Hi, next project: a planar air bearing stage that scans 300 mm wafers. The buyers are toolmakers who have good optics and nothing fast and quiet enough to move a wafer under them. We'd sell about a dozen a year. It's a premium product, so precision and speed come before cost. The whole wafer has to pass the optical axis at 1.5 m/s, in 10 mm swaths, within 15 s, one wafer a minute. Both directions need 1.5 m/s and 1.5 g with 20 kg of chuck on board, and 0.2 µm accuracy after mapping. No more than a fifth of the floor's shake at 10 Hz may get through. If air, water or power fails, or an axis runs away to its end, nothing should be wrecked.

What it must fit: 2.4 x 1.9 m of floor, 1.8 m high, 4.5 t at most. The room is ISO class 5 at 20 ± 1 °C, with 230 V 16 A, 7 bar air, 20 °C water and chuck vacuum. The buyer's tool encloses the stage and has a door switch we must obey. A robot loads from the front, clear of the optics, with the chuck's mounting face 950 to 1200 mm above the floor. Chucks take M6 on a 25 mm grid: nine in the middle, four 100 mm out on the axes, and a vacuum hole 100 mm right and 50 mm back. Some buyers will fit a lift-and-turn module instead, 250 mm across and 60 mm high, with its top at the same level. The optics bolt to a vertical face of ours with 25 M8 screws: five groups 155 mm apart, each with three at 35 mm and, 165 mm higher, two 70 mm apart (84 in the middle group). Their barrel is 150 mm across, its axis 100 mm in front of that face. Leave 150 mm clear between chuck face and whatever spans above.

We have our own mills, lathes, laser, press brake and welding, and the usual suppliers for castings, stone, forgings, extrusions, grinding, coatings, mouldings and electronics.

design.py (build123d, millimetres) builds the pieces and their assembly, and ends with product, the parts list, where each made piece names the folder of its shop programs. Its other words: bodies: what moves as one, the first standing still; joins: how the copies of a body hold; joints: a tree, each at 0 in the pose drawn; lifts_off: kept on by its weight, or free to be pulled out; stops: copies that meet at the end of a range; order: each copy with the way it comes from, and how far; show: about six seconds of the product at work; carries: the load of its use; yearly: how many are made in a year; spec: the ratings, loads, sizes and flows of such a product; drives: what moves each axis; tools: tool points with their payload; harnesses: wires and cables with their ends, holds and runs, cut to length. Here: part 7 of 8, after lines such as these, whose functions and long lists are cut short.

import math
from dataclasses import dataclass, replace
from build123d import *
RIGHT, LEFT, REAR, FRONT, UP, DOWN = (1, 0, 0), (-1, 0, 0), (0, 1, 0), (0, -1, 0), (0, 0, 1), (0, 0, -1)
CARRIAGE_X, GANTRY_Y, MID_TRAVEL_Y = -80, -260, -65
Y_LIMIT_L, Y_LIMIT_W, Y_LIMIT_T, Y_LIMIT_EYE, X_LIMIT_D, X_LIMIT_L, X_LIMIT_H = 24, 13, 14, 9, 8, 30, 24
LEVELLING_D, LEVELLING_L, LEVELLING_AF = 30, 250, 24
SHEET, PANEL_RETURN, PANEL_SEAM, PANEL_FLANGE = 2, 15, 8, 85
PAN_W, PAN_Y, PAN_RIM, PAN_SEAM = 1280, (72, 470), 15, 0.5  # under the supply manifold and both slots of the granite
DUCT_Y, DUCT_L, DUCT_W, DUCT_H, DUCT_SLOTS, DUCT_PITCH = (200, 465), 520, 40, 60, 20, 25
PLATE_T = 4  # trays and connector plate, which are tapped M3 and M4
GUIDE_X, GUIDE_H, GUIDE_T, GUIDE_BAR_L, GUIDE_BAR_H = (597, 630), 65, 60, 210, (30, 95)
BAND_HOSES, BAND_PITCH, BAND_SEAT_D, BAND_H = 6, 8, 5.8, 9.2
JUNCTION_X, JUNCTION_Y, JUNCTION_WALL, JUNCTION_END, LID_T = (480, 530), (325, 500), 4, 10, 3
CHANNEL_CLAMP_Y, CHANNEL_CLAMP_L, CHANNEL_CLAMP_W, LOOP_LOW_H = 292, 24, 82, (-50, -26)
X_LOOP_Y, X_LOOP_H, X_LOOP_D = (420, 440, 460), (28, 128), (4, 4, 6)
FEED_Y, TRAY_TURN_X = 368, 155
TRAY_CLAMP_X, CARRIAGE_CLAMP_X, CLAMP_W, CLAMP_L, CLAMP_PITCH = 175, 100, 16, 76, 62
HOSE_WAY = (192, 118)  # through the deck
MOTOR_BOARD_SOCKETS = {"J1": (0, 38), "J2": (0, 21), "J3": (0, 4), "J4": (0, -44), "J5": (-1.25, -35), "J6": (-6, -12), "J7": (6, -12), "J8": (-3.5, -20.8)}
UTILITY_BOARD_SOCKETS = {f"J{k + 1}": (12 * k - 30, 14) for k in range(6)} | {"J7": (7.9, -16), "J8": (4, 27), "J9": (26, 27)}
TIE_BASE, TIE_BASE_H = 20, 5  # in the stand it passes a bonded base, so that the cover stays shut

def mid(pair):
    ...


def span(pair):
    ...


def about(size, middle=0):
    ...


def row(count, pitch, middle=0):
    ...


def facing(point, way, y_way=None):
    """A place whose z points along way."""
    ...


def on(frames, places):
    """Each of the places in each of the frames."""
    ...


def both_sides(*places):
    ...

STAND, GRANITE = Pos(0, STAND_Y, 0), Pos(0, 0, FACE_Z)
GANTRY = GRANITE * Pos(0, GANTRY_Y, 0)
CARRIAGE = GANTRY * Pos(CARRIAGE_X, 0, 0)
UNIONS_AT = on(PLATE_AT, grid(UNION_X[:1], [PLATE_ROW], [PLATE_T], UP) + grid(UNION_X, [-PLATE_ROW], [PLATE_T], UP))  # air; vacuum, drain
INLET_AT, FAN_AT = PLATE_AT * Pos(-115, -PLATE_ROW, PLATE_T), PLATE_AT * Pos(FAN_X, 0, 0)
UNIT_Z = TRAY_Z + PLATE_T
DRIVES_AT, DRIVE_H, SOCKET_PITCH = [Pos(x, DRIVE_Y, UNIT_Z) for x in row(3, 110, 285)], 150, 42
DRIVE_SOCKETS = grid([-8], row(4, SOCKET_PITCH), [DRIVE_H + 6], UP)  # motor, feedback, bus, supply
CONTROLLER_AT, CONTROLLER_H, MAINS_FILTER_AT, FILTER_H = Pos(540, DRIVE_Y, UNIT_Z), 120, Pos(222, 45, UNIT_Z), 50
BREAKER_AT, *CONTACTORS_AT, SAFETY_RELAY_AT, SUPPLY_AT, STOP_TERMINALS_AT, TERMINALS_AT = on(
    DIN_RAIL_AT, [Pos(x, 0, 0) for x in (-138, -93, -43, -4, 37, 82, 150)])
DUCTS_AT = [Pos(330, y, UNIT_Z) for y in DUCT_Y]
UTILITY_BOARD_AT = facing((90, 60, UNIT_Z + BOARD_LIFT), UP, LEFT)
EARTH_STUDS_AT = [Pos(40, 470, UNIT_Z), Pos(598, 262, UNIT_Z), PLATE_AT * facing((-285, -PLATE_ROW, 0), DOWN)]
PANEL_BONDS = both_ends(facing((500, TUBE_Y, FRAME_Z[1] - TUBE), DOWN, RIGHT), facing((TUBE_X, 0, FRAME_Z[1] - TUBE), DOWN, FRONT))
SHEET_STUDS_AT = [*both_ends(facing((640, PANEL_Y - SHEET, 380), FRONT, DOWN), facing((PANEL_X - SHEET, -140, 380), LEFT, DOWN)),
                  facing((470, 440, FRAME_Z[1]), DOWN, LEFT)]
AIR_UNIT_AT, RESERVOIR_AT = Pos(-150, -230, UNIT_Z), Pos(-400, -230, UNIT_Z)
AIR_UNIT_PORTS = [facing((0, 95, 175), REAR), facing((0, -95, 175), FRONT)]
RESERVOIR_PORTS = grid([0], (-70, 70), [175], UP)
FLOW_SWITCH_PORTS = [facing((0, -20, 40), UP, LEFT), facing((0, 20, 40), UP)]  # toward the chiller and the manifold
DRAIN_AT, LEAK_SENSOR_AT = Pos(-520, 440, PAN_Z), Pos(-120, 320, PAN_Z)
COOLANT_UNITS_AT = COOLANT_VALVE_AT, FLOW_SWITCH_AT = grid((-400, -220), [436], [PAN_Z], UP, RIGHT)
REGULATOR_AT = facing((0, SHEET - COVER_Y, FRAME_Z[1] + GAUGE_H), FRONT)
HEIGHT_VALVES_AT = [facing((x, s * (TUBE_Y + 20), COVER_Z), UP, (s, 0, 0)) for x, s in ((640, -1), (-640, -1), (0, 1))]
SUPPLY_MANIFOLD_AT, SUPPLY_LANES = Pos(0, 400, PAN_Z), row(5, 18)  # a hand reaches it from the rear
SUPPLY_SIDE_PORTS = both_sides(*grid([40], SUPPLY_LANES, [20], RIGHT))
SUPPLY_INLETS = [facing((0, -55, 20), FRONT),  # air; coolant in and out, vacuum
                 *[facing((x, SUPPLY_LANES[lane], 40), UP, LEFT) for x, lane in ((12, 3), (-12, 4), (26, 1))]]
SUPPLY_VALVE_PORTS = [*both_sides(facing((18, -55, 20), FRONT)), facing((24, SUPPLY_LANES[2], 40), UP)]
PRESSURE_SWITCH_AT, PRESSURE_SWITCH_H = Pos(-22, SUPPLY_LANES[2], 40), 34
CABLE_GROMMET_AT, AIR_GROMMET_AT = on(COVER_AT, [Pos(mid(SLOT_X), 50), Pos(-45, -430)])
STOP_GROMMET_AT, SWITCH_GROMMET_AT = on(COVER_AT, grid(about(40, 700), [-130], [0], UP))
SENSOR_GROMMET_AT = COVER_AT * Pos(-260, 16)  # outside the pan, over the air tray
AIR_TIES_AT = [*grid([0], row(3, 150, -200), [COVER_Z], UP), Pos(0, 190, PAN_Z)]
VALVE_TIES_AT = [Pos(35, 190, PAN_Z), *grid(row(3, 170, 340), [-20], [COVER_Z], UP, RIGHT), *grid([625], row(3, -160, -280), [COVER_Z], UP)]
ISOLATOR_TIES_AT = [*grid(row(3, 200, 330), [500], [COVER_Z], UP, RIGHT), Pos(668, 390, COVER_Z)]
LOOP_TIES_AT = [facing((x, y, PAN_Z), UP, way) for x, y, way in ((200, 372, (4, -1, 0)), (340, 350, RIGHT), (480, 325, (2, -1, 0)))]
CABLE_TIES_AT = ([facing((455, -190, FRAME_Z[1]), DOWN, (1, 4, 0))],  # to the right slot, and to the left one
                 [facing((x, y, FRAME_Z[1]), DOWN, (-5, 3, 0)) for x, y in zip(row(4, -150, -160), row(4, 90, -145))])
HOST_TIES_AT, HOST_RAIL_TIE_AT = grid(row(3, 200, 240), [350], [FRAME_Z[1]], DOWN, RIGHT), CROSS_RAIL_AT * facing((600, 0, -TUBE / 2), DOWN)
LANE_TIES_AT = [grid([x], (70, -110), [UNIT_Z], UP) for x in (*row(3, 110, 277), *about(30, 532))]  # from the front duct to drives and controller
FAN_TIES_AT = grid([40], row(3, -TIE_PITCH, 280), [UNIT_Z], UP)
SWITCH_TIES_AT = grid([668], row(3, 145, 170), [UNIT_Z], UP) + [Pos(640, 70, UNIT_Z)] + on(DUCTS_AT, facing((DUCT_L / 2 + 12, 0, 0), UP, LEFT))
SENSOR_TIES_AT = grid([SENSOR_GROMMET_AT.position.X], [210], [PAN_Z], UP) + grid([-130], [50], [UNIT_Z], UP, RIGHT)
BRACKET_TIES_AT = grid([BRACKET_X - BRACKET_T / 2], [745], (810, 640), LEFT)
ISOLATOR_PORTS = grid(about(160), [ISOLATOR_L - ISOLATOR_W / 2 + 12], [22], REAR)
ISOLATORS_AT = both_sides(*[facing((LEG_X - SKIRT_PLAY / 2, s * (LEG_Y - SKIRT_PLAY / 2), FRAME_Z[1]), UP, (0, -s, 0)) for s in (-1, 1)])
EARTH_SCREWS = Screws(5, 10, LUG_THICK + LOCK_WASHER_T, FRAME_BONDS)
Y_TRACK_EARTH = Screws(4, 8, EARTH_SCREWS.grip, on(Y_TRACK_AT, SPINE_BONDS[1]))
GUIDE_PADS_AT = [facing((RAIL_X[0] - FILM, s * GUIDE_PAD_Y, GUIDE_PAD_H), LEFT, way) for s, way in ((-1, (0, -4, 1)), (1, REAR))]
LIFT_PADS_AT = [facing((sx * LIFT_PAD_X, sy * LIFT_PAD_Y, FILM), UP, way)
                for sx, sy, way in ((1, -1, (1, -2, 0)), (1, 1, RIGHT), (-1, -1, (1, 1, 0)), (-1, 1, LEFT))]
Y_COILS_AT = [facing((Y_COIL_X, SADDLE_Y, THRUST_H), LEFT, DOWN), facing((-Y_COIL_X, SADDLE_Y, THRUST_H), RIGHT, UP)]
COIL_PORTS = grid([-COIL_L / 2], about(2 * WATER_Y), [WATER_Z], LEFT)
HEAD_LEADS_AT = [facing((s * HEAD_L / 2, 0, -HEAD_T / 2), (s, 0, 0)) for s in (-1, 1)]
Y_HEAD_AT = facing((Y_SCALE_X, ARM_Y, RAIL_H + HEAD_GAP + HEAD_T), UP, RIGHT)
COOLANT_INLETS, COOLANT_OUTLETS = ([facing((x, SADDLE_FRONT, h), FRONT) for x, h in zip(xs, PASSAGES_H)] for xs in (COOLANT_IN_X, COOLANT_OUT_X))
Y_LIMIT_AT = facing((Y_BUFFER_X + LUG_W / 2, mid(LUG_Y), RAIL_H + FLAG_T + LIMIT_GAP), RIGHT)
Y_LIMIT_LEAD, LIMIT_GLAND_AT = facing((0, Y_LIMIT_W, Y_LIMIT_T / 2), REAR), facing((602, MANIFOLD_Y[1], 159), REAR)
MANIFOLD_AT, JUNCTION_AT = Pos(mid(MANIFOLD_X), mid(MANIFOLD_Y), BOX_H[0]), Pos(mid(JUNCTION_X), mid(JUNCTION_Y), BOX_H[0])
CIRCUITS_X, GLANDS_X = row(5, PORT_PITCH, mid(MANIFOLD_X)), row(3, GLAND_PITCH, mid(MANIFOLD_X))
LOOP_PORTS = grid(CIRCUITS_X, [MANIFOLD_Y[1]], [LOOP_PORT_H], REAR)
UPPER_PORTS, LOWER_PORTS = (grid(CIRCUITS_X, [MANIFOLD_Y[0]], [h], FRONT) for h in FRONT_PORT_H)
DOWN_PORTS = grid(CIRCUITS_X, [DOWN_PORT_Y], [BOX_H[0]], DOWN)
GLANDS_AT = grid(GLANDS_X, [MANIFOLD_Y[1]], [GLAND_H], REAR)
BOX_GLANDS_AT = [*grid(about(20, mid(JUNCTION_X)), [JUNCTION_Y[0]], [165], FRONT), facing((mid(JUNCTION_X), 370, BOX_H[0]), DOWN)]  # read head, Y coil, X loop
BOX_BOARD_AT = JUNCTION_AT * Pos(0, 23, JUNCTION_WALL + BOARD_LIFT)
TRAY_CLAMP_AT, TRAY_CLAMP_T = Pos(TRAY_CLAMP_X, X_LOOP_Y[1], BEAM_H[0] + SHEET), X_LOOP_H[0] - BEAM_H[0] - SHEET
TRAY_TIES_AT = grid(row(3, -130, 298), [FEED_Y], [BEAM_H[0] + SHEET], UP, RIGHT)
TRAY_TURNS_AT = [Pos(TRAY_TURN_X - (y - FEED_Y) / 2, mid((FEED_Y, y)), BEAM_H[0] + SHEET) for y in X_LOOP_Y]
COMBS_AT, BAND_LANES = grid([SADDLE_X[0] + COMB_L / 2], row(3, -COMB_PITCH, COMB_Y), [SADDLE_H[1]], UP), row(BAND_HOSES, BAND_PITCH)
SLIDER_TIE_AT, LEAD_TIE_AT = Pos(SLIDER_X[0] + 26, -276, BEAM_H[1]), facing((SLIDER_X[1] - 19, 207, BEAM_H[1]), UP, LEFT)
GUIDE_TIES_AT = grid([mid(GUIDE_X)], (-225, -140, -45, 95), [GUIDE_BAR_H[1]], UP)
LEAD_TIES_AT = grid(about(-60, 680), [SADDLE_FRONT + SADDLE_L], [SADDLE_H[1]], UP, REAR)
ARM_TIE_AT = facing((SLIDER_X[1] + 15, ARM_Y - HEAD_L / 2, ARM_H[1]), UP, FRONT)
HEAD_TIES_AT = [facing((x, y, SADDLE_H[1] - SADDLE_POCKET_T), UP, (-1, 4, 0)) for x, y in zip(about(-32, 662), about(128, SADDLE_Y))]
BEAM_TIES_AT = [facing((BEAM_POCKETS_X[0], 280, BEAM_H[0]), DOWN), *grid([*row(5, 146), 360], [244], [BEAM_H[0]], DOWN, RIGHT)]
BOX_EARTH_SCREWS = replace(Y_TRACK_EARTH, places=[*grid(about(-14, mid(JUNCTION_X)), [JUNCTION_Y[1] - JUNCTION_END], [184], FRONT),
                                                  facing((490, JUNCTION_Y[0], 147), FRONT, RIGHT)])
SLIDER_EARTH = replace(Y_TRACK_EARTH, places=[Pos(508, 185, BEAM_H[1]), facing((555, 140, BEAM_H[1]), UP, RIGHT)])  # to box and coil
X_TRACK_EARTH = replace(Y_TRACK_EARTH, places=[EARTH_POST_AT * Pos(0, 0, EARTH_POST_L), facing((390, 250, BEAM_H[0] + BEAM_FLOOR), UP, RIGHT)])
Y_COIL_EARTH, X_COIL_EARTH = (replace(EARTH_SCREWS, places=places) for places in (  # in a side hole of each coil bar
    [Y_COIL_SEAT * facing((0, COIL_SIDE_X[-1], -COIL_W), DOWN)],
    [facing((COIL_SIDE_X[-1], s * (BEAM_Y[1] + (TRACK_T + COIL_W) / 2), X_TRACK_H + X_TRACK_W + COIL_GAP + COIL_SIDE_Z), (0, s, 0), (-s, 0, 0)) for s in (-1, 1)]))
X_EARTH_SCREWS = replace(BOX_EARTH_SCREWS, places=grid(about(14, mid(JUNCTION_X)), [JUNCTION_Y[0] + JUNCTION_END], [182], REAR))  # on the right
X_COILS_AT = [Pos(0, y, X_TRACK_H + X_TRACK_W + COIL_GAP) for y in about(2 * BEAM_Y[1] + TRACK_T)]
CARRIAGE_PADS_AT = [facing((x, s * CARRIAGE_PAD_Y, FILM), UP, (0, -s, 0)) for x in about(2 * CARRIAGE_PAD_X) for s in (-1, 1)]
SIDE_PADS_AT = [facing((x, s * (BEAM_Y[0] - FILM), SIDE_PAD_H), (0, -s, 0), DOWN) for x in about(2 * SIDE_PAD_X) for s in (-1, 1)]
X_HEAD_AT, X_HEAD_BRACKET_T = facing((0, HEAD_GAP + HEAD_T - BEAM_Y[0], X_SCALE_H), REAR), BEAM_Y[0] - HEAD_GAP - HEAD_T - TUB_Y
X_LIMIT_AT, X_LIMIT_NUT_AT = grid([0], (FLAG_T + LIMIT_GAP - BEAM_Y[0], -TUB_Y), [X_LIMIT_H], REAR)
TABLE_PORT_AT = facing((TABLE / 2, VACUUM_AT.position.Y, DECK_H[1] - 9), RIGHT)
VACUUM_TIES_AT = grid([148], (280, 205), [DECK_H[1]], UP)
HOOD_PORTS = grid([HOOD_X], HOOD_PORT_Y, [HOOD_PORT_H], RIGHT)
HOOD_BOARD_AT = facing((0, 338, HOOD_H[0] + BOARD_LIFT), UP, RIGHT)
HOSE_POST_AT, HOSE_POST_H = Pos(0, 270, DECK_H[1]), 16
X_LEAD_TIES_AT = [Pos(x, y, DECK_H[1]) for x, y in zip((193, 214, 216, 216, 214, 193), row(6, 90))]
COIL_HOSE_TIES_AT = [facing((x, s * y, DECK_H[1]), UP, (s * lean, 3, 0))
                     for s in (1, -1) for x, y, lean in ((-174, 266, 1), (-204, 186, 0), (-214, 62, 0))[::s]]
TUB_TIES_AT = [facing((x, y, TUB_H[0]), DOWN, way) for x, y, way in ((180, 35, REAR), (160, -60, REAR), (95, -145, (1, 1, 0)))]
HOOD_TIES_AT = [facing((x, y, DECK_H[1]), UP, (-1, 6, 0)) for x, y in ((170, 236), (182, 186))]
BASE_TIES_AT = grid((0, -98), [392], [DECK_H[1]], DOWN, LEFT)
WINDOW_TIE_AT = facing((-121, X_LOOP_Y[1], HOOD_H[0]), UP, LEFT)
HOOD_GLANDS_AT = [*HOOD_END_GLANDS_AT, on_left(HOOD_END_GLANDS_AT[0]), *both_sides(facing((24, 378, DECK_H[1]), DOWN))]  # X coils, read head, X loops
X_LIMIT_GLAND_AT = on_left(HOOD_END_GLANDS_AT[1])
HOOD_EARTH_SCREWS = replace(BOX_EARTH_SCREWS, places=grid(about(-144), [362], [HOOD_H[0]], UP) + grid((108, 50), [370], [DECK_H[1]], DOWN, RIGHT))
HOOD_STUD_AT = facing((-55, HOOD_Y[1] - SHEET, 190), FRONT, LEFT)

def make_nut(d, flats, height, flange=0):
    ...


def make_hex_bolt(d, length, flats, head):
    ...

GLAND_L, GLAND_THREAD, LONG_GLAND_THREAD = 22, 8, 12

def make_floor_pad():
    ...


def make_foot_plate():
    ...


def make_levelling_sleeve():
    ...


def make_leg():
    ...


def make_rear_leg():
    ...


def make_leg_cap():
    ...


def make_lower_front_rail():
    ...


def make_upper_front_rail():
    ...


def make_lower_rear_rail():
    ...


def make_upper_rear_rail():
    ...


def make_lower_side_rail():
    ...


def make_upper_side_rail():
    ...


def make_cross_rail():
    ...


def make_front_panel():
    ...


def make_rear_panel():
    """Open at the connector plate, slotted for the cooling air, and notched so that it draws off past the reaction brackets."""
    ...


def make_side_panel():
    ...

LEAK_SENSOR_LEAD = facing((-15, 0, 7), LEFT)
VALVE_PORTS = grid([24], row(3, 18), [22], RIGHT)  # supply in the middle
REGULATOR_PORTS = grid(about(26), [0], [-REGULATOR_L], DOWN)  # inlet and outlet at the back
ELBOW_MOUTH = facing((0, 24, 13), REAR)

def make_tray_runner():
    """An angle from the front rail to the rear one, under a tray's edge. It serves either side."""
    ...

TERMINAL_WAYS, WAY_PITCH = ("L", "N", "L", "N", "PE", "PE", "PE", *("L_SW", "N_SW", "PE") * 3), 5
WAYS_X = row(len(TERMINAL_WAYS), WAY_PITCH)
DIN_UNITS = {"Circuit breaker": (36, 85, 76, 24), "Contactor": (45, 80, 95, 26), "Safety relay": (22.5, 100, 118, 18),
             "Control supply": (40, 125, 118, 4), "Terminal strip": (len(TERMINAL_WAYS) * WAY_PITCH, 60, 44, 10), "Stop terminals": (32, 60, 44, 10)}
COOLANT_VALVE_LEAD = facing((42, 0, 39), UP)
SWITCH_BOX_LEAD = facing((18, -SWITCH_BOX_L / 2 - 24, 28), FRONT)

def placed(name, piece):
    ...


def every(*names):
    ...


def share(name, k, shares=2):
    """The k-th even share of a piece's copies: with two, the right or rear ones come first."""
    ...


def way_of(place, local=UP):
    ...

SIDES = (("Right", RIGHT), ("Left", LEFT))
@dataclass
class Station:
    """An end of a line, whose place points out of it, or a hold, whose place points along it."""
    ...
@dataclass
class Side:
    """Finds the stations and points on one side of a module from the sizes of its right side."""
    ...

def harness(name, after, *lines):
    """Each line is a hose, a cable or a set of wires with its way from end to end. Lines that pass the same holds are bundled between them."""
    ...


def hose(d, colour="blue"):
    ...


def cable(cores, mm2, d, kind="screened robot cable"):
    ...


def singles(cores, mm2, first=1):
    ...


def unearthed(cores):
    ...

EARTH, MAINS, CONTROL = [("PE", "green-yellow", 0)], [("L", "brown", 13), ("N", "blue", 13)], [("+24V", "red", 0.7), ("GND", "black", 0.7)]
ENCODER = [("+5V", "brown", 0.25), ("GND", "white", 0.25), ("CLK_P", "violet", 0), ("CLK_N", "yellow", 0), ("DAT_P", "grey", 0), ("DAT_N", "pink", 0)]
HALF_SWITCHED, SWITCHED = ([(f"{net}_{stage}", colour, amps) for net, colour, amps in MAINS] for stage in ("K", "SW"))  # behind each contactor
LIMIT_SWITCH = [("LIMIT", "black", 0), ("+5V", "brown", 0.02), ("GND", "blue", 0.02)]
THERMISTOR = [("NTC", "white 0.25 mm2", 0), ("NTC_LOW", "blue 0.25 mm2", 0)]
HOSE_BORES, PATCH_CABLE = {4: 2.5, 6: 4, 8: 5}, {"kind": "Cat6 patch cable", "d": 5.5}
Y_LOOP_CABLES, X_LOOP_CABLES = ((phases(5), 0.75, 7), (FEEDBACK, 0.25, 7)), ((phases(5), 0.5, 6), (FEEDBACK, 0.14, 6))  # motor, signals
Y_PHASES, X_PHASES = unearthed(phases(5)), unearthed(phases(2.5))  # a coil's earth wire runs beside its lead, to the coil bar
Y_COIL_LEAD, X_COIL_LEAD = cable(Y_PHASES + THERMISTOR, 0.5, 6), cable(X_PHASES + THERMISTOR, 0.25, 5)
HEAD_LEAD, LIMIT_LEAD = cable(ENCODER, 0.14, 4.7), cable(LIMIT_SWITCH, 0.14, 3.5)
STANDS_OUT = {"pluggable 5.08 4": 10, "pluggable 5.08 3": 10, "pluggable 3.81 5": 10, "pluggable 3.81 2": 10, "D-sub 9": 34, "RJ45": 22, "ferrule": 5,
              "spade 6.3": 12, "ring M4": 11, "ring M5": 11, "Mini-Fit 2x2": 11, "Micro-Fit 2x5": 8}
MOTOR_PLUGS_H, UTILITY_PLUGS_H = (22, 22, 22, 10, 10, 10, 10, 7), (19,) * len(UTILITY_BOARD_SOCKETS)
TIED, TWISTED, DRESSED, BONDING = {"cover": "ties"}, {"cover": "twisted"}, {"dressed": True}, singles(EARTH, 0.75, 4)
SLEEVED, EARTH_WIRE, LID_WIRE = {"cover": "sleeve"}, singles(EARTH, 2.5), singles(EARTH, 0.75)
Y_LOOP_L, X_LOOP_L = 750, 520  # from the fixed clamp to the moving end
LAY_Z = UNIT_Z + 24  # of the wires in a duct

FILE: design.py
def stand_lines():
    s = Side(STAND)
    unions = [s.end("Bulkhead union", place, facing((0, 0, -24), DOWN)) for place in UNIONS_AT]
    unit, tank = ([s.fitting("Air tray fitting", place, 8) for place in on(*ports)] for ports in ((AIR_UNIT_AT, AIR_UNIT_PORTS), (RESERVOIR_AT, RESERVOIR_PORTS)))
    valve, switch = (s.end("Coolant elbow", place, ELBOW_MOUTH) for place in on(COOLANT_UNITS_AT, FLOW_SWITCH_PORTS[1]))
    regulator = [s.fitting("Regulator fitting", place, 8) for place in on(REGULATOR_AT, REGULATOR_PORTS)]
    elbows = [s.end("Coolant elbow", place, ELBOW_MOUTH) for place in on(SUPPLY_MANIFOLD_AT, SUPPLY_INLETS[1:])]
    taps = [s.fitting("Valve fitting", place, 4) for place in on(SUPPLY_MANIFOLD_AT, SUPPLY_VALVE_PORTS)]
    valves = [[s.end("Height valve", place, mouth, name=f"port {k + 1}") for k, mouth in enumerate(VALVE_PORTS)] for place in HEIGHT_VALVES_AT]
    board = s.sockets("Utility board", UTILITY_BOARD_AT, UTILITY_BOARD_SOCKETS, UTILITY_PLUGS_H)
    through = [*s.bases(SENSOR_TIES_AT[:1], 14), TIED, *s.via((-260, 62, 578)), s.grommet(SENSOR_GROMMET_AT),
               s.breakout("under the cover", (SENSOR_GROMMET_AT * Pos(0, 0, -40)).position, UP)]
    air_ties, to_board = s.bases(AIR_TIES_AT, 8), [*through, TIED, *s.via((-252, 20, 340), (-205, 40, 236)), *s.bases(SENSOR_TIES_AT[1:], 10)]
    lines = {
        "Air in": [hose(8), unions[0], unit[0]],
        "Air to reservoir": [hose(8), unit[1], *s.via((-230, -420, 420), (-365, -340, 465)), tank[0]],
        "Air to regulator": [hose(8), tank[1], *s.via((-330, -200, 455), (-100, -385, 462)), s.grommet(AIR_GROMMET_AT, "Air grommet"),
                             *s.via((-32, -462, 566)), regulator[0]],
        "Air to manifold": [hose(8), regulator[1], *air_ties[:-1], *s.via((0, PAN_Y[0], 554)), air_ties[-1],
                            s.fitting("Supply fitting", SUPPLY_MANIFOLD_AT * SUPPLY_INLETS[0], 8)],
        "Coolant in": [hose(8), valve, *s.via((-240, 418, 583)), elbows[0]],
        "Coolant out": [hose(8), elbows[1], switch],
        "Pan drain": [hose(8, "white"), s.end("Pan drain", DRAIN_AT, facing((0, 0, -24), DOWN)), *s.via((-485, 448, 370), (-360, 490, 282)), unions[2]],
        "Rear valve air": [hose(4), taps[2], *s.via((20, 440, 608), (4, 500, 566)), valves[2][1]],
    }
    in_pan = [[hose(8, "yellow"), unions[1], *s.via((-245, 300, 275), (-262, 70, 360)), *through[::-1], *s.via((-205, 335, 575)), elbows[2]],
              [cable([CONTROL[0], ("AIR", "white", 0)], 0.34, 4.5), s.end("Pressure switch", Location(), Pos(0, 0, PRESSURE_SWITCH_H), "lead"),
               *s.via((-52, 396, 630), (-222, 335, 588)), *to_board, *s.via((-30, 60, 246), (38, 68, 300)), board["J4"]],
              [cable([*CONTROL, ("DRY", "yellow", 0.2)], 0.14, 3.5), s.end("Leak sensor", Location(), LEAK_SENSOR_LEAD, "lead"),
               *s.via((-220, 295, 540)), *to_board, *s.via((-32, 54, 244), (24, 62, 284)), board["J8"]],
              [cable([CONTROL[0], ("FLOW", "grey", 0)], 0.34, 4.5), s.end("Flow switch", Location(), facing((16, 0, 32), RIGHT), "lead"),
               *s.via((-238, 360, 572)), *to_board, *s.via((-28, 66, 246), (38, 78, 300)), board["J5"]],
              [cable([("DRY", "yellow", 0.2), CONTROL[1]], 0.34, 4.5), s.end("Coolant valve", Location(), COOLANT_VALVE_LEAD, "lead"),
               *s.via((-372, 378, 604), (-290, 305, 570)), *to_board, *s.via((-34, 72, 242), (22, 92, 284)), board["J9"]]]
    for k, (hand, _) in enumerate(SIDES):
        s = Side(STAND, k)
        (front, rear), ties = (s.end("Isolator", ISOLATORS_AT[n], ISOLATOR_PORTS[(n + k) % 2]) for n in (0, 1)), s.bases(VALVE_TIES_AT, 4)
        lines[f"{hand} valve air"] = [hose(4), taps[k], ties[0], *s.via((58, PAN_Y[0], 550)), *ties[1:], valves[k][1]]
        lines[f"{hand} front isolator"] = [hose(4), valves[k][2 * k], *s.via((660, -350, 548), (705, -290, 548)), front]
        ties = s.bases(ISOLATOR_TIES_AT, 4)
        lines[f"{hand} rear isolator"] = [hose(4), valves[2][2 - 2 * k], *ties[:-1], *s.via((645, 482, 536)), ties[-1], *s.via((705, 295, 546)), rear]
    return [harness("Coolant, vacuum and sensors", "Pressure gauge-1", *in_pan), *[harness(name, "Pressure gauge-1", line) for name, line in lines.items()]]


def way_in(station, duct):
    """Dressed square from a terminal through the nearest slot into a duct."""
    (x, y, z), rise, middle = station.point, way_of(station.place)[2], (STAND * DUCTS_AT[duct]).position
    slot = min(row(DUCT_SLOTS, DUCT_PITCH, middle.X), key=lambda slot: abs(slot - x))
    beside = middle.Y + math.copysign(DUCT_W / 2 + 10, y - middle.Y)
    above = ([Vector(x, y, z + 45), Vector(slot, beside, z + 45)] if rise > 0 else
             [Vector(slot, beside, z + 60 * rise)] if z > LAY_Z + DUCT_H / 2 else [])
    return [*above, Vector(slot, beside, LAY_Z), Vector(slot, middle.Y, LAY_Z)]


def ducted(start, end, duct):
    """From a terminal into a duct, and out again to the other; outside the duct the wires are tied."""
    copy, middle = f"Wire duct-{duct + 1}", (STAND * DUCTS_AT[duct]).position
    into, out_of = way_in(start, duct), way_in(end, duct)[::-1]
    along = [max(-DUCT_L / 2, min(DUCT_L / 2, point.X - middle.X)) for point in (into[-1], out_of[0])]
    if abs(span(along)) < 3 * DUCT_PITCH:
        return [start, DRESSED, *into, *out_of, end]
    inward = math.copysign(DUCT_PITCH, span(along))
    first, last = (Station("holds", name, facing((middle.X + x, middle.Y, LAY_Z), RIGHT), {})
                   for name, x in (("into the duct", along[0] + inward), ("out of the duct", along[1] - inward)))
    return [start, DRESSED | TIED, *into, first, DRESSED | {"in": copy}, last, DRESSED | TIED, *out_of, end]


def stand_wiring():
    s = Side(STAND)

    def terminal(unit, name, x, side, z=24, place=Location()):
        return s.end(unit, place, facing((x, side * DIN_UNITS[unit][1] / 2, z), (0, side, 0), RIGHT), "ferrule", name)

    def ways(first, cores, side):
        """The clamps on one side of the terminal strip, from this way on."""
        taken = slice(first - 1, first - 1 + len(cores))
        assert TERMINAL_WAYS[taken] == tuple(net for net, *_ in cores)
        return terminal("Terminal strip", f"{'rear' if side > 0 else 'front'} from way {first}", sum(WAYS_X[taken]) / len(cores), side)

    def forward(start, lane, socket):
        """Through the front duct, along the tray, and up to a socket on top of a drive or the controller."""
        (near, far), (x, y, z) = s.bases(LANE_TIES_AT[lane], 8), socket.point
        foot = far.point + Vector(0, -45, 0)
        return [*ducted(start, near, 0), TIED, far, DRESSED | TIED, foot, Vector(foot.X, foot.Y, z + 45), Vector(x, y, z + 45), socket]

    def behind(unit, name, y, depth, by="ferrule"):
        return s.end(unit, Location(), facing((0, y, -depth), DOWN, RIGHT), by, name)

    def on_top(unit, place, name, y, height, by):
        return s.end(unit, place, Pos(-8, y, height + 6), by, name)

    def contactor(k, name, x, side, z=24):
        return terminal("Contactor", name, x, side, z, CONTACTORS_AT[k])

    def loop(*nets):
        return [(net, "orange", 0.05) for net in nets]

    def stripped(duct, x, d):
        """A cable enters a duct by its right end, and its jacket ends at x."""
        copy = f"Wire duct-{duct + 1}"
        return [s.bases(SWITCH_TIES_AT[-2:], d)[duct], DRESSED | {"in": copy},
                Station("ends", f"in {copy}", STAND * facing((x, DUCT_Y[duct], UNIT_Z + SHEET + d / 2), LEFT), {"on": copy, "by": "strip"})]

    def tail(cores, jacket, end, duct):
        return [cores, jacket[-1], DRESSED, *way_in(end, duct)[::-1], end]

    board = s.sockets("Utility board", UTILITY_BOARD_AT, UTILITY_BOARD_SOCKETS, UTILITY_PLUGS_H, False)
    line, load = (on_top("Mains filter", MAINS_FILTER_AT, name, y, FILTER_H, "ferrule") for name, y in zip(("line", "load"), about(SOCKET_PITCH)))
    plugs = {"bus": "RJ45", "host": "RJ45", "stop": "pluggable 3.81 2", "signals": "pluggable 3.81 5"}
    bus, host, stop, signals = (on_top("Motion controller", CONTROLLER_AT, name, y, CONTROLLER_H, by)
                                for (name, by), y in zip(plugs.items(), row(4, SOCKET_PITCH)))
    studs = [s.end("Earth stud", place, facing((0, 0, PLATE_T), way), "ring M5") for place, way in zip(EARTH_STUDS_AT, (REAR, LEFT, LEFT))]
    lines = {
        "Mains to filter": [singles(MAINS, 2.5), *ducted(terminal("Circuit breaker", "load", 0, -1), line, 0)],
        "Mains to terminals": [singles(MAINS, 2.5), *ducted(load, ways(1, MAINS, -1), 0)],
        "Mains to contactor": [singles(MAINS, 2.5), *ducted(ways(1, MAINS, 1), contactor(0, "line", 0, 1), 1)],
        "Between the contactors": [singles(HALF_SWITCHED, 2.5), *ducted(contactor(0, "load", 0, -1), contactor(1, "line", 0, -1), 0)],
        "Mains to control supply": [singles(MAINS + EARTH, 2.5),
                                    *ducted(ways(3, MAINS + EARTH, 1), terminal("Control supply", "line", 0, 1), 1)],
        "Switched mains": [singles(SWITCHED, 2.5), *ducted(contactor(1, "load", 0, 1), ways(8, SWITCHED, 1), 1)],
        "Tray earth": [singles(EARTH, 2.5), behind("Mains inlet", "earth", 8, 26, "spade 6.3"), *s.via((37, 515, 243)), studs[0]],
        "Terminal earth": [singles(EARTH, 2.5), ways(6, EARTH, -1), *s.via((551, 272, 218)), studs[1]],
        "Plate earth": [singles(EARTH, 2.5), *ducted(ways(7, EARTH, 1), studs[2], 1)],
        "Frame earth": [singles(EARTH, 2.5), *ducted(ways(6, EARTH, 1), s.earth("Earth screw", EARTH_SCREWS, FRONT), 1)],
        "Stop button": [singles(loop("S11", "S21"), 0.5), *ducted(terminal("Safety relay", "stop out", -5, 1), behind("Stop button", "in", -5, 45), 1)],
        "Stop link": [singles(loop("S13", "S23"), 0.5), *ducted(behind("Stop button", "out", 5, 45), terminal("Stop terminals", "link", -10, 1), 1)],
        "Stop return": [singles(loop("S12", "S22"), 0.5), *ducted(terminal("Stop terminals", "stop", 0, 1), terminal("Safety relay", "stop in", 5, 1), 1)],
        "Outside interlock": [singles(loop("S31", "S32", "S41", "S42"), 0.5),
                              *ducted(behind("Interlock socket", "", 0, 20, "lead"), terminal("Safety relay", "door", 0, 1, 80), 1)],
        "First mirror contact": [singles(loop("Y1"), 0.5), *ducted(terminal("Safety relay", "reset out", -5, 1, 50), contactor(0, "mirror in", -14, 1, 50), 1)],
        "Second mirror contact": [singles(loop("Y2"), 0.5), *ducted(contactor(0, "mirror out", 14, 1, 50), contactor(1, "mirror in", -14, 1, 50), 1)],
        "Reset link": [singles(loop("Y3"), 0.5), *ducted(contactor(1, "mirror out", 14, 1, 50), terminal("Stop terminals", "mirror", 7.5, 1), 1)],
        "Reset return": [singles(loop("Y4"), 0.5), *ducted(terminal("Stop terminals", "reset", 12.5, 1), terminal("Safety relay", "reset in", 5, 1, 50), 1)],
        **{f"Contactor coil {k + 1}": [singles([(f"K{k + 1}", "orange", 0.2), CONTROL[1]], 0.75),
                                       *ducted(terminal("Safety relay", f"out {k + 1}", x, -1, 80), contactor(k, "coil", -14, -1, 40), 0)]
           for k, x in enumerate(about(10))},
        "Brake signal": [singles([("+24V", "red", 0), ("RUN", "white", 0)], 0.5), *forward(terminal("Safety relay", "instant", 0, -1, 50), 4, stop)],
        "Control supply": [singles([("VIN", "red", 1.8), ("GND", "black", 1.8)], 0.75), *ducted(terminal("Control supply", "out", 0, -1), board["J1"], 0)],
        "Relay supply": [singles(CONTROL, 0.75), *ducted(board["J2"], terminal("Safety relay", "supply", 0, -1), 0)],
        "Controller": [singles([*CONTROL, ("AIR", "white", 0), ("FLOW", "grey", 0), ("OPEN", "violet", 0)], 0.5), *forward(board["J7"], 3, signals)],
        "Fan": [singles(CONTROL, 0.25), s.end("Fan", FAN_AT, facing((60, 0, -15), RIGHT), "lead"), *s.via((22, 520, 312), (36, 440, 262)),
                *s.bases(FAN_TIES_AT, 3), *s.via((36, 90, 226), (44, 44, 256), (62, 46, 264)), board["J3"]],
        "Air valve": [cable([CONTROL[0], ("VALVE", "black", 0.2)], 0.34, 4.5), s.end("Air unit", Location(), facing((34, 62, 175), RIGHT), "lead"),
                      *s.via((-10, -90, 368), (62, 72, 305)), board["J6"]],
        "Host": [PATCH_CABLE, behind("Data socket", "", 0, 35, "RJ45"), *s.bases(HOST_TIES_AT, 5.5),
                 *s.via((575, 265, 455)), *s.bases([HOST_RAIL_TIE_AT], 5.5), *s.via((585, -150, 425), (548, -285, 415)), host],
    }
    for k, place in reversed(list(enumerate(DRIVES_AT))):
        into, onward = (on_top("Servo drive", place, name, y, DRIVE_H, "RJ45") for name, y in zip(("bus in", "bus out"), about(17, SOCKET_PITCH / 2)))
        lines[f"Drive {k + 1} bus"], bus = [PATCH_CABLE, bus, (bus.point + into.point) / 2 + Vector(0, 0, 55), into], onward
        supply = s.end("Servo drive", place, DRIVE_SOCKETS[3], "pluggable 5.08 3", "supply")
        lines[f"Drive {k + 1} supply"] = [singles([(net, colour, min(amps, 6)) for net, colour, amps in SWITCHED + EARTH], 2.5),
                                          *forward(ways(8 + 3 * k, SWITCHED + EARTH, -1), k, supply)]
    incoming, station = [("L_IN", "black", 13), ("N_IN", "grey", 13)], loop("S13", "S23", "S12", "S22", "Y3", "Y4")
    mains, stops = stripped(1, 190, 11), stripped(0, 410, 6)
    switch = [[cable(incoming + MAINS, 2.5, 11, "cable 600 V"), s.end("Main switch", Location(), SWITCH_BOX_LEAD, "lead"),
               *s.via((1002, -242, 632), (915, -207, 614), (775, -152, 606)), s.grommet(SWITCH_GROMMET_AT, "Switch grommet"),
               *s.via((698, -118, 380), (668, -55, 248)), *s.bases(SWITCH_TIES_AT[:3], 11), *s.via((670, 395, 218), (652, 447, 218)), *mains],
              tail(singles(incoming, 2.5), mains, behind("Mains inlet", "live", -8, 26, "spade 6.3"), 1),
              tail(singles(MAINS, 2.5, 3), mains, terminal("Circuit breaker", "line", 0, 1), 1)]
    buttons = [[cable(station, 0.25, 6, "cable"), s.end("Stop station", Location(), SWITCH_BOX_LEAD, "lead"),
                *s.via((1004, -352, 632), (905, -290, 612), (725, -170, 596)), s.grommet(STOP_GROMMET_AT, "Stop grommet"),
                *s.via((662, -108, 380), (642, -25, 244)), *s.bases(SWITCH_TIES_AT[3:4], 6), *s.via((640, 165, 214)), *stops],
               tail(singles(station, 0.25), stops, terminal("Stop terminals", "station", 0, -1), 0)]
    return [*[harness(name, every("Earth nut")[-1], line) for name, line in lines.items()],
            *[harness(name, every("Switch box screw")[-1], *its) for name, its in (("Main switch", switch), ("Stop station", buttons))]]

def earth_wires():
    """Each cover and magnet track has a wire and a screw or stud of its own. Those of lids and panels are long enough to lay them aside."""
    s, c, lines = Side(STAND), Side(CARRIAGE), []
    lines.append(("Cover", "@cover", EARTH_WIRE, s.earth("Earth screw", EARTH_SCREWS, RIGHT, 1), s.stud("Sheet stud", SHEET_STUDS_AT[-1], 5)))
    for k, place in enumerate(SHEET_STUDS_AT[:-1]):
        loop = s.via(*[tuple(spot.position) for spot in (PANEL_BONDS[k] * Pos(0, 55, 50), place * Pos(40, 95, 35))])
        lines.append((f"Panel {k + 1}", "@cover", EARTH_WIRE, s.earth("Earth screw", EARTH_SCREWS, REAR, 2 + k), *loop, s.stud("Sheet stud", place, 5)))
    for k, (hand, _) in enumerate(SIDES):
        stand, granite, gantry, beam = *(Side(origin, k) for origin in (STAND, GRANITE, GANTRY)), Side(GANTRY * Rot(0, 0, 180 * k))
        lines += [
            (f"{hand} Y track", "Bracket tie base-4", EARTH_WIRE, granite.earth("Y track earth screw", Y_TRACK_EARTH, REAR), SLEEVED,
             *granite.via((864, 625, 74), (800, 725, 45), (766, 800, -20)), *stand.ties("Bracket tie base", on(BRACKET_TIES_AT, Pos(0, 0, TIE_BASE_H)), 4),
             *stand.via((750, 715, 575), (690, 620, 556)), stand.earth("Earth screw", EARTH_SCREWS, REAR, -2)),
            (f"X track {k + 1}", "X track earth screw-3", EARTH_WIRE, beam.earth("X track earth screw", X_TRACK_EARTH, REAR), *beam.via((434, 262, 62)),
             beam.earth("X track earth screw", X_TRACK_EARTH, REAR, 1)),
            (f"{hand} slider", "Gantry tie screw-2", EARTH_WIRE, gantry.earth("Slider earth screw", SLIDER_EARTH, REAR), SLEEVED,
             *gantry.via((506, 232, 144), (509, 282, 144), (521, 312, 147)), gantry.earth("Box earth screw", BOX_EARTH_SCREWS, REAR, 2)),
            (f"{hand} lid", "@table", LID_WIRE, gantry.earth("Box earth screw", BOX_EARTH_SCREWS, REAR, 1),
             *gantry.via((493, 478, 205), (488, 450, 192), (490, 418, 192), (500, 413, 204)), gantry.stud("Lid stud", JUNCTION_AT, 4, LID_T))]
    lines.append(("Hood", "@table", LID_WIRE, c.earth("Hood earth screw", HOOD_EARTH_SCREWS, LEFT, 1),
                  *c.via((-106, 356, 172), (-106, 360, 205), (-96, 390, 196)), c.stud("Hood stud", HOOD_STUD_AT, 4, SHEET)))
    return [harness(f"{name} earth", after, line) for name, after, *line in lines]


def x_coupling(k, toward_carriage):
    """In a junction box, the plug pair at which the X cable of the Y loop meets that of the X loop. The earth goes past it, by two screws."""
    hand, by = SIDES[k][0], ("Mini-Fit 2x2", "Micro-Fit 2x5")[k]
    other = f"{hand} Y loop, cables" if toward_carriage else f"{hand} X loop"
    place = Side(GANTRY, k).at(facing((mid(JUNCTION_X) - 12, 380, 203), FRONT if toward_carriage else REAR))
    words = {"on": f"{hand} junction box-1", "by": by, "mates": f"{other}.X coupling", "row": UP, "fitted_in_place": True}
    return Station("ends", "X coupling", place, words, STANDS_OUT[by])


def y_loop(k):
    """Five hoses and three cables rise through the granite, and roll in the channel behind a slider."""
    stand, granite, gantry = (Side(origin, k) for origin in (STAND, GRANITE, GANTRY))
    starts, ties = [stand.fitting("Supply fitting", SUPPLY_MANIFOLD_AT * place, 8) for place in SUPPLY_SIDE_PORTS[:5]], stand.bases(LOOP_TIES_AT, 22)
    for station in starts + ties:  # while the pan lies open; the numbered hoses are drawn up the slot as the granite comes down
        station.words["after"] = "Pressure gauge-1"
    hoses = [[hose(8), starts[lane], *ties, *granite.via((x - 10, 300, -362), (x, 210, -250), (x, 200, -120), (x, 235, -56)),
              granite.clamp("Channel clamp", lane, (x, CHANNEL_CLAMP_Y, LOOP_LOW_H[0]), REAR),
              Y_LOOP_L, *granite.via((x, 520, 76)), gantry.fitting("Loop fitting", LOOP_PORTS[lane], 8)] for lane, x in enumerate(CIRCUITS_X)]
    for way in hoses:
        way[1].words["keyed"] = way[-1].words["keyed"] = "numbered sleeve"
    under_cover = [*Side(STAND).bases(CABLE_TIES_AT[k], 15), *stand.via(((548, 3, 458), (522, 35, 458))[k]), stand.grommet(CABLE_GROMMET_AT)]
    board = gantry.sockets("Box board", BOX_BOARD_AT, MOTOR_BOARD_SOCKETS, MOTOR_PLUGS_H)
    inside = ([*[TWISTED] * k, *gantry.via((534, 378, 182), (509, 409, 199)), x_coupling(k, False)],
              [TWISTED, *gantry.via((555, 372, 176), (520, 378, 182)), board["J4"]],
              [TIED, *gantry.via((578, 366, 178), (530, 372, 184), (519, 420, 200), (514, 460, 200)), board["J1"]])
    cables = [[BONDING, board["J1"], *gantry.via((505, 480, 205)), gantry.earth("Box earth screw", BOX_EARTH_SCREWS, REAR)]]
    for lane, (drive, socket) in enumerate((((1, 0), (2, 1), (2, 0)), ((1, 1), (0, 1), (0, 0)))[k]):
        x, (cores, mm2, d), (gland, strip) = GLANDS_X[lane], Y_LOOP_CABLES[socket], gantry.gland("Loop gland", GLANDS_AT[lane])
        start = Side(STAND).end("Servo drive", DRIVES_AT[drive], DRIVE_SOCKETS[socket], ("pluggable 5.08 4", "D-sub 9")[socket], ("motor", "feedback")[socket])
        rise = (start.place * Pos(-45 if k else 55, 0, 100)).position
        cables += [[cable(cores, mm2, d), start, rise, *under_cover,
                    *granite.via((x, 166, -270), (x, 172, -120), (x, 225, -34)),
                    granite.clamp("Channel clamp bar", lane, (x, CHANNEL_CLAMP_Y, LOOP_LOW_H[1]), REAR),
                    round(Y_LOOP_L - math.pi * span(LOOP_LOW_H) + GLAND_L / 2), *granite.via((x, 496, 76)), gland, strip],
                   [singles(unearthed(cores) if lane == 0 else cores, mm2), strip, *inside[lane]]]
        if (k, lane) == (0, 0):
            cables.append([singles(EARTH, mm2, 4), strip, *gantry.via((534, 368, 184), (516, 348, 202)),
                           gantry.earth("Box earth screw", X_EARTH_SCREWS, REAR, 1)])
    return [harness(f"{SIDES[k][0]} Y loop, hoses", "@gantry", *hoses), harness(f"{SIDES[k][0]} Y loop, cables", f"Channel clamp bar-{k + 1}", *cables)]


def gantry_lines(k):
    """From a side manifold and its junction box forward to the pads, the Y coil and the read head."""
    s, hand, after = Side(GANTRY, k), SIDES[k][0], every("Gantry tie screw")[-1]
    upper, lower, down = ([s.fitting("Outlet fitting", place, 6) for place in ports] for ports in (UPPER_PORTS, LOWER_PORTS, DOWN_PORTS))
    band = [[outlet, *[s.clamp("Hose comb", lane, tuple((comb * Pos(x, 0, BAND_H)).position), REAR) for comb in COMBS_AT]]
            for lane, (x, outlet) in enumerate(zip(BAND_LANES, [upper[0], lower[0], upper[2], lower[2], *upper[3:]]))]
    lift_pads, guide_pads = ([s.fitting("Gantry pad fitting", place, 6) for place in pads] for pads in (LIFT_PADS_AT, GUIDE_PADS_AT))
    beside_nose = GUIDE_TIES_AT[0] * facing((span(GUIDE_X) / 2, 0, -2), RIGHT, REAR)
    nose, *under_saddle = *s.ties(("Guide bar", "Sprung guide bar")[k], [beside_nose, *GUIDE_TIES_AT[1:]], 6), guide_pads[1]
    for station in under_saddle:
        station.words["after"] = f"@guide {k + 1}"
    inlets, outlets = ([s.fitting("Coolant fitting", place, 6) for place in ports] for ports in (COOLANT_INLETS, COOLANT_OUTLETS))
    coil = [s.fitting("Y coil fitting", place, 6) for place in on(Y_COILS_AT[0], COIL_PORTS)]
    head_tie, coil_tie = (s.mount("Gantry tie mount", LEAD_TIE_AT, 6, aside) for aside in about(7))
    head_ties, on_saddle = s.ties(f"{hand} saddle", HEAD_TIES_AT, 5), share("Coolant fitting", k)[-1]
    head_gland, coil_gland = (s.gland(piece, place, LONG_GLAND_THREAD) for piece, place in zip(("Head gland", "Y lead gland"), BOX_GLANDS_AT))
    lead_ties, limit_gland = s.edge_ties(f"{hand} saddle", LEAD_TIES_AT, 9), s.gland("Limit gland", LIMIT_GLAND_AT)
    board = s.sockets("Box board", BOX_BOARD_AT, MOTOR_BOARD_SOCKETS, MOTOR_PLUGS_H)
    lines = {
        "front guide pad": [hose(6), *band[2], *s.via((558, -262, 170), (578, -303, 162)), *s.edge_ties("Head arm", [ARM_TIE_AT], 7),
                            *s.via((638, -300, 130), (635, -268, 100)), nose, guide_pads[0]],
        "rear guide pad": [hose(6, "white"), *band[3], *s.via((573, -220, 166), (601, -241, 139), (607, -205, 106)),
                           *under_saddle[:-1], *s.via((619, 160, 95), (631, 180, 76)), under_saddle[-1]],
        "saddle coolant in": [hose(6), *band[4], *s.via((578, -216, 174), (610, -236, 168)), inlets[1]],
        "saddle coolant out": [hose(6), *band[5], *s.via((583, -210, 171), (605, -230, 159)), inlets[0]],
        "rear lift pad": [hose(6), down[0], *s.via((552, 348, 78), (566, 344, 36)), lift_pads[1]],
    }
    corner = s.ties(f"{hand} slider", [SLIDER_TIE_AT], 12)[0]  # both front lift pads are fed round the right corner
    front = [[hose(6), *band[0], corner, *s.via((510, -368, 128), (512, -402, 76), (484, -392, 32), (428, -350, 23)),
              *s.ties("Beam", on(Rot(0, 0, 180), BEAM_TIES_AT), 6), lift_pads[2]],
             [hose(6), *band[1], corner, *s.via((518, -370, 130), (520, -412, 80), (511, -416, 28)), lift_pads[0]]]
    return [*[harness(f"{hand} {name}", after, line) for name, line in lines.items()],
            *([] if k else [harness("Front lift pads", after, *front)]),
            harness(f"{hand} Y coil outlet", on_saddle, [hose(6, "white"), outlets[0], *s.via((760, -242, 119)), coil[0]]),
            harness(f"{hand} Y coil inlet", on_saddle, [hose(6, "white"), outlets[1], *s.via((765, -253, 115)), coil[1]]),
            harness(f"{hand} Y coil lead", after,
                    [Y_COIL_LEAD, *s.coil_lead("Y", Y_COILS_AT[0]), *s.via((768, 174, 116), (752, 138, 154)),
                     *lead_ties, *s.via((618, 132, 156), (594, 197, 145)), coil_tie, *s.via((524, 236, 156)), *coil_gland],
                    [singles(Y_PHASES, 0.5), coil_gland[1], *s.via((512, 400, 194), (510, 442, 196)), board["J2"]],
                    [singles(THERMISTOR, 0.25, 4), coil_gland[1], *s.via((508, 408, 184)), board["J6"]],
                    [EARTH_WIRE, s.earth("Y coil earth screw", Y_COIL_EARTH, REAR), SLEEVED, *s.via((753, 165, 68), (755, 188, 115), (746, 146, 156)),
                     *lead_ties, *s.via((610, 126, 146)), s.earth("Slider earth screw", SLIDER_EARTH, REAR, 1)]),
            harness(f"{hand} Y limit switch", after,
                    [LIMIT_LEAD, s.end("Y limit switch", Y_LIMIT_AT, Y_LIMIT_LEAD, "lead"), *s.via((654, 440, 172), (630, 464, 170), (606, 446, 160)), *limit_gland],
                    [singles(LIMIT_SWITCH, 0.14), limit_gland[1], TWISTED, *s.via((585, 374, 160), (545, 380, 164), (519, 392, 178)), board["J8"]]),
            harness(f"{hand} Y read head", after,
                    [HEAD_LEAD, s.end("Y encoder head", Y_HEAD_AT, HEAD_LEADS_AT[k], "lead"), *s.via((708, -222, 152), (697, -174, 171)), *head_ties,
                     *s.via((624, 104, 171), (590, 190, 148)), head_tie, *s.via((509, 236, 156)), *head_gland],
                    [singles(ENCODER, 0.14), head_gland[1], TWISTED, *s.via((497, 386, 184)), board["J5"]])]


def x_loop(k, lane, circuit=None):
    """A hose from a side manifold, or the cable from its box: along the tray, round into its clamp, and in a rolling loop to the carriage."""
    gantry, carriage, y = Side(GANTRY, k), Side(CARRIAGE, k), X_LOOP_Y[lane]
    apex = (X_LOOP_L - math.pi * span(X_LOOP_H) / 2 + TRAY_CLAMP_X + CARRIAGE_CLAMP_X + (-1) ** k * CARRIAGE_X + span(X_LOOP_H)) / 2
    start = ([gantry.fitting("Feed fitting", DOWN_PORTS[circuit], 4), *gantry.via((CIRCUITS_X[circuit] - 20, 374, 70), (490, 378, 36))] if circuit else
             [*gantry.gland("Box gland", BOX_GLANDS_AT[2])[::-1], *gantry.via((484, 374, 56))])
    turn = (gantry.via((TRAY_TURNS_AT[lane] * Pos(0, 0, TRAY_CLAMP_T)).position) if circuit else
            gantry.via((123, 381, 26)) + gantry.ties("Loop tray", [TRAY_TURNS_AT[lane]], X_LOOP_D[lane]))
    return [*start, *gantry.ties("Loop tray", TRAY_TIES_AT, 10), *turn, *gantry.via((TRAY_TURN_X, y, X_LOOP_H[0])),
            gantry.clamp("Tray clamp", lane, (TRAY_CLAMP_X, y, X_LOOP_H[0]), RIGHT), X_LOOP_L, *gantry.via((apex, y, mid(X_LOOP_H))),
            carriage.clamp("Carriage clamp", lane, (CARRIAGE_CLAMP_X, y, X_LOOP_H[1]), RIGHT)]


def carriage_lines():
    sides, after = [Side(CARRIAGE, k) for k in (0, 1)], every("Hood base screw")[-1]
    c = sides[0]
    hood = [[s.fitting("Cross air fitting", HOOD_PORTS[0], 6), *[s.fitting("Hood fitting", place, 4) for place in HOOD_PORTS[1:]]] for s in sides]
    glands = [c.gland("Hood end gland" if k < 3 else "Hood base gland", place) for k, place in enumerate(HOOD_GLANDS_AT)]
    front, rear = ([c.fitting("X coil fitting", place, 4) for place in on(coil, COIL_PORTS)] for coil in X_COILS_AT)
    leads = [c.coil_lead("X", coil) for coil in X_COILS_AT]
    right_ties, left_ties = c.ties("Carriage deck", X_LEAD_TIES_AT, 8), c.ties("Carriage deck", COIL_HOSE_TIES_AT, 8)
    right_ties = [item for tie in right_ties for item in (tie, SLEEVED)][:-1]
    coil_earths = [(c.earth("X coil earth screw", X_COIL_EARTH, REAR, k), c.earth("Hood earth screw", HOOD_EARTH_SCREWS, REAR, 2 + k)) for k in (0, 1)]
    to_table = [*c.ties("Carriage deck", VACUUM_TIES_AT, 4), *c.via((162, 120, 158), (176, 68, 148)), c.fitting("Table fitting", TABLE_PORT_AT, 4)]
    to_table[-1].words["after"] = "@table"
    post, windows = c.ties("Hose post", [HOSE_POST_AT * facing((0, 0, HOSE_POST_H), UP, RIGHT)], 6), c.ties("Hood base", both_sides(WINDOW_TIE_AT), 4)
    board = c.sockets("Hood board", HOOD_BOARD_AT, MOTOR_BOARD_SOCKETS, MOTOR_PLUGS_H)
    tails = [[[singles(X_PHASES, 0.25), glands[k][1], *c.via((45 - 17 * k, 332 + 12 * k, 216)), board[f"J{2 + k}"]],
              [singles(THERMISTOR, 0.25, 4), glands[k][1], *c.via((10, 322 + 32 * k, 206)), board[f"J{7 - k}"]]] for k in (0, 1)]
    cables, pads = [], []
    for k, s in enumerate(sides):
        (cores, mm2, d), box, way = X_LOOP_CABLES[k], Side(GANTRY, k), [*x_loop(k, 2), *s.via((44, 448, 108), (26, 400, 88)), *glands[3 + k]]
        cables.append([[cable(cores, mm2, d), *way], [singles(unearthed(cores), mm2), way[0], *[TWISTED] * k, *box.via((499, 351, 187)), x_coupling(k, True)],
                       [singles(cores, mm2), way[-1], *[TWISTED] * k, *s.via((32, 358, 212 - 12 * k)), board[("J1", "J4")[k]]]])
        if k == 0:
            cables[k].append([singles(EARTH, mm2, 4), way[0], *box.via((505, 364, 188), (501, 347, 205)), box.earth("Box earth screw", X_EARTH_SCREWS, REAR)])
        side_pads, lift_pads = ([s.fitting("Carriage pad fitting", place, 4) for place in places[2:]] for places in (SIDE_PADS_AT, CARRIAGE_PADS_AT))
        down = [*s.ties("Carriage deck", HOOD_TIES_AT, 10), *s.via((189, 143, 170)), s.breakout("under the deck", (*HOSE_WAY, 106), DOWN)]
        floor = [*s.via((188, 88, 62)), *s.ties("Carriage tub", TUB_TIES_AT[:2], 9)]
        ways = [[*s.via((191, 140, 48), (181, 174, 20)), side_pads[1]], [*floor, *s.via((166, -125, 52), (173, -172, 20)), side_pads[0]],
                [*floor[:-1], *s.via((172, -5, 55), (155, -25, 22)), lift_pads[0]], [*s.via((184, 85, 68), (160, 45, 54), (149, 32, 30)), lift_pads[1]]]
        pads.append([[hose(4), hood[k][n + 1], *s.via((180 + 6 * n, 308 + 8 * n, 178)), *down, *way] for n, way in enumerate(ways)])
    under_tub = [*down, *floor, *c.via((-128, -106, 72)), *s.ties("Carriage tub", TUB_TIES_AT[2:], 7)]
    encoder = [HEAD_LEAD, *glands[2][::-1], *c.via((-186, 298, 194)), *under_tub, c.end("X encoder head", X_HEAD_AT, HEAD_LEADS_AT[1], "lead")]
    limit = [LIMIT_LEAD, *c.gland("X limit gland", X_LIMIT_GLAND_AT)[::-1], *c.via((-188, 326, 198), (-179, 280, 166)), *under_tub, *c.via((-55, -150, 48), (-18, -138, 28)),
             c.end("X limit switch", X_LIMIT_AT, Pos(0, 0, X_LIMIT_L), "lead")]
    return [
        harness("Right carriage pads", after, *pads[0]),
        harness("Left carriage pads and read head", after, *pads[1], encoder, limit,
                [singles(LIMIT_SWITCH, 0.14), limit[1], TWISTED, *c.via((-48, 356, 204)), board["J8"]],
                [singles(ENCODER, 0.14), glands[2][1], TWISTED, *c.via((-58, 334, 206)), board["J5"]]),
        harness("Carriage cross air", after,
                [hose(6), hood[1][0], *c.via((-176, 294, 180), (-140, 269, 173)), *post, *c.via((140, 269, 173), (176, 294, 180)), hood[0][0]]),
        harness("Front X lead", after,
                [X_COIL_LEAD, *leads[0], *c.via((201, -314, 142), (203, -277, 159)), *right_ties, *c.via((187, 298, 188)), *glands[0]], *tails[0],
                [EARTH_WIRE, coil_earths[0][0], SLEEVED, *c.via((192, -335, 136), (211, -285, 158)), *right_ties,
                 *c.via((190, 280, 157), (178, 335, 146), (152, 366, 147)), coil_earths[0][1]]),
        harness("Rear X lead", after, [X_COIL_LEAD, *leads[1], *c.via((208, 340, 166)), *glands[1]], *tails[1], [EARTH_WIRE, *coil_earths[1]]),
        harness("Right X loop", "Carriage clamp-2", *cables[0],
                [BONDING, board["J1"], *c.via((60, 352, 202), (96, 362, 176)), c.earth("Hood earth screw", HOOD_EARTH_SCREWS, RIGHT)],
                [hose(4, "black"), *x_loop(0, 0, 3), *c.ties("Hood base", BASE_TIES_AT, 4), *c.via((-160, 380, 134), (-193, 352, 128)), rear[1]],
                [hose(4), *x_loop(0, 1, 1), *c.via((52, 440, 146), (80, 440, 163)), windows[1], *c.via((158, 380, 160)), *to_table]),
        harness("Left X loop", "Carriage clamp-2", *cables[1],
                [hose(4), *x_loop(1, 0, 1), *c.via((-58, 420, 160), (-110, 420, 212), (-182, 408, 202)), hood[1][5]],
                [hose(4, "black"), *x_loop(1, 1, 4), *c.via((-52, 440, 146), (-80, 440, 163)), windows[0], *c.via((-164, 380, 160)), *left_ties,
                 *c.via((-178, -304, 156), (-194, -328, 140)), front[0]],
                [hose(4, "white"), rear[0], *c.via((-192, 313, 139), (-176, 296, 155)), *left_ties, *c.via((-176, -296, 155), (-192, -313, 139)), front[1]]),
    ]


HARNESSES = stand_lines() + stand_wiring() + y_loop(0) + y_loop(1) + gantry_lines(0) + gantry_lines(1) + carriage_lines() + earth_wires()

if __name__ == "__main__":
    assembly = Compound(children=[
        *placed("Floor pad", make_floor_pad()),  # Floor pad
        *placed("Foot plate", make_foot_plate()),  # Foot plate
        *placed("Levelling screw", make_hex_bolt(LEVELLING_D, LEVELLING_L, LEVELLING_AF, 18)),  # Levelling screw
        *placed("Levelling sleeve", make_levelling_sleeve()),  # Levelling sleeve
        *placed("Levelling lock nut", make_nut(LEVELLING_D, 46, 15)),  # Levelling lock nut
        *placed("Leg", make_leg()),  # Leg
        *placed("Rear leg", make_rear_leg()),  # Rear leg
        *placed("Leg cap", make_leg_cap()),  # Leg cap
        *placed("Lower front rail", make_lower_front_rail()),  # Lower front rail
        *placed("Upper front rail", make_upper_front_rail()),  # Upper front rail
        *placed("Lower rear rail", make_lower_rear_rail()),  # Lower rear rail
        *placed("Upper rear rail", make_upper_rear_rail()),  # Upper rear rail
        *placed("Lower side rail", make_lower_side_rail()),  # Lower side rail
        *placed("Upper side rail", make_upper_side_rail()),  # Upper side rail
        *placed("Cross rail", make_cross_rail()),  # Cross rail
        *placed("Tray runner", make_tray_runner()),  # Tray runner
        *placed("Front panel", make_front_panel()),  # Front panel
        *placed("Rear panel", make_rear_panel()),  # Rear panel
        *placed("Side panel", make_side_panel()),  # Side panel
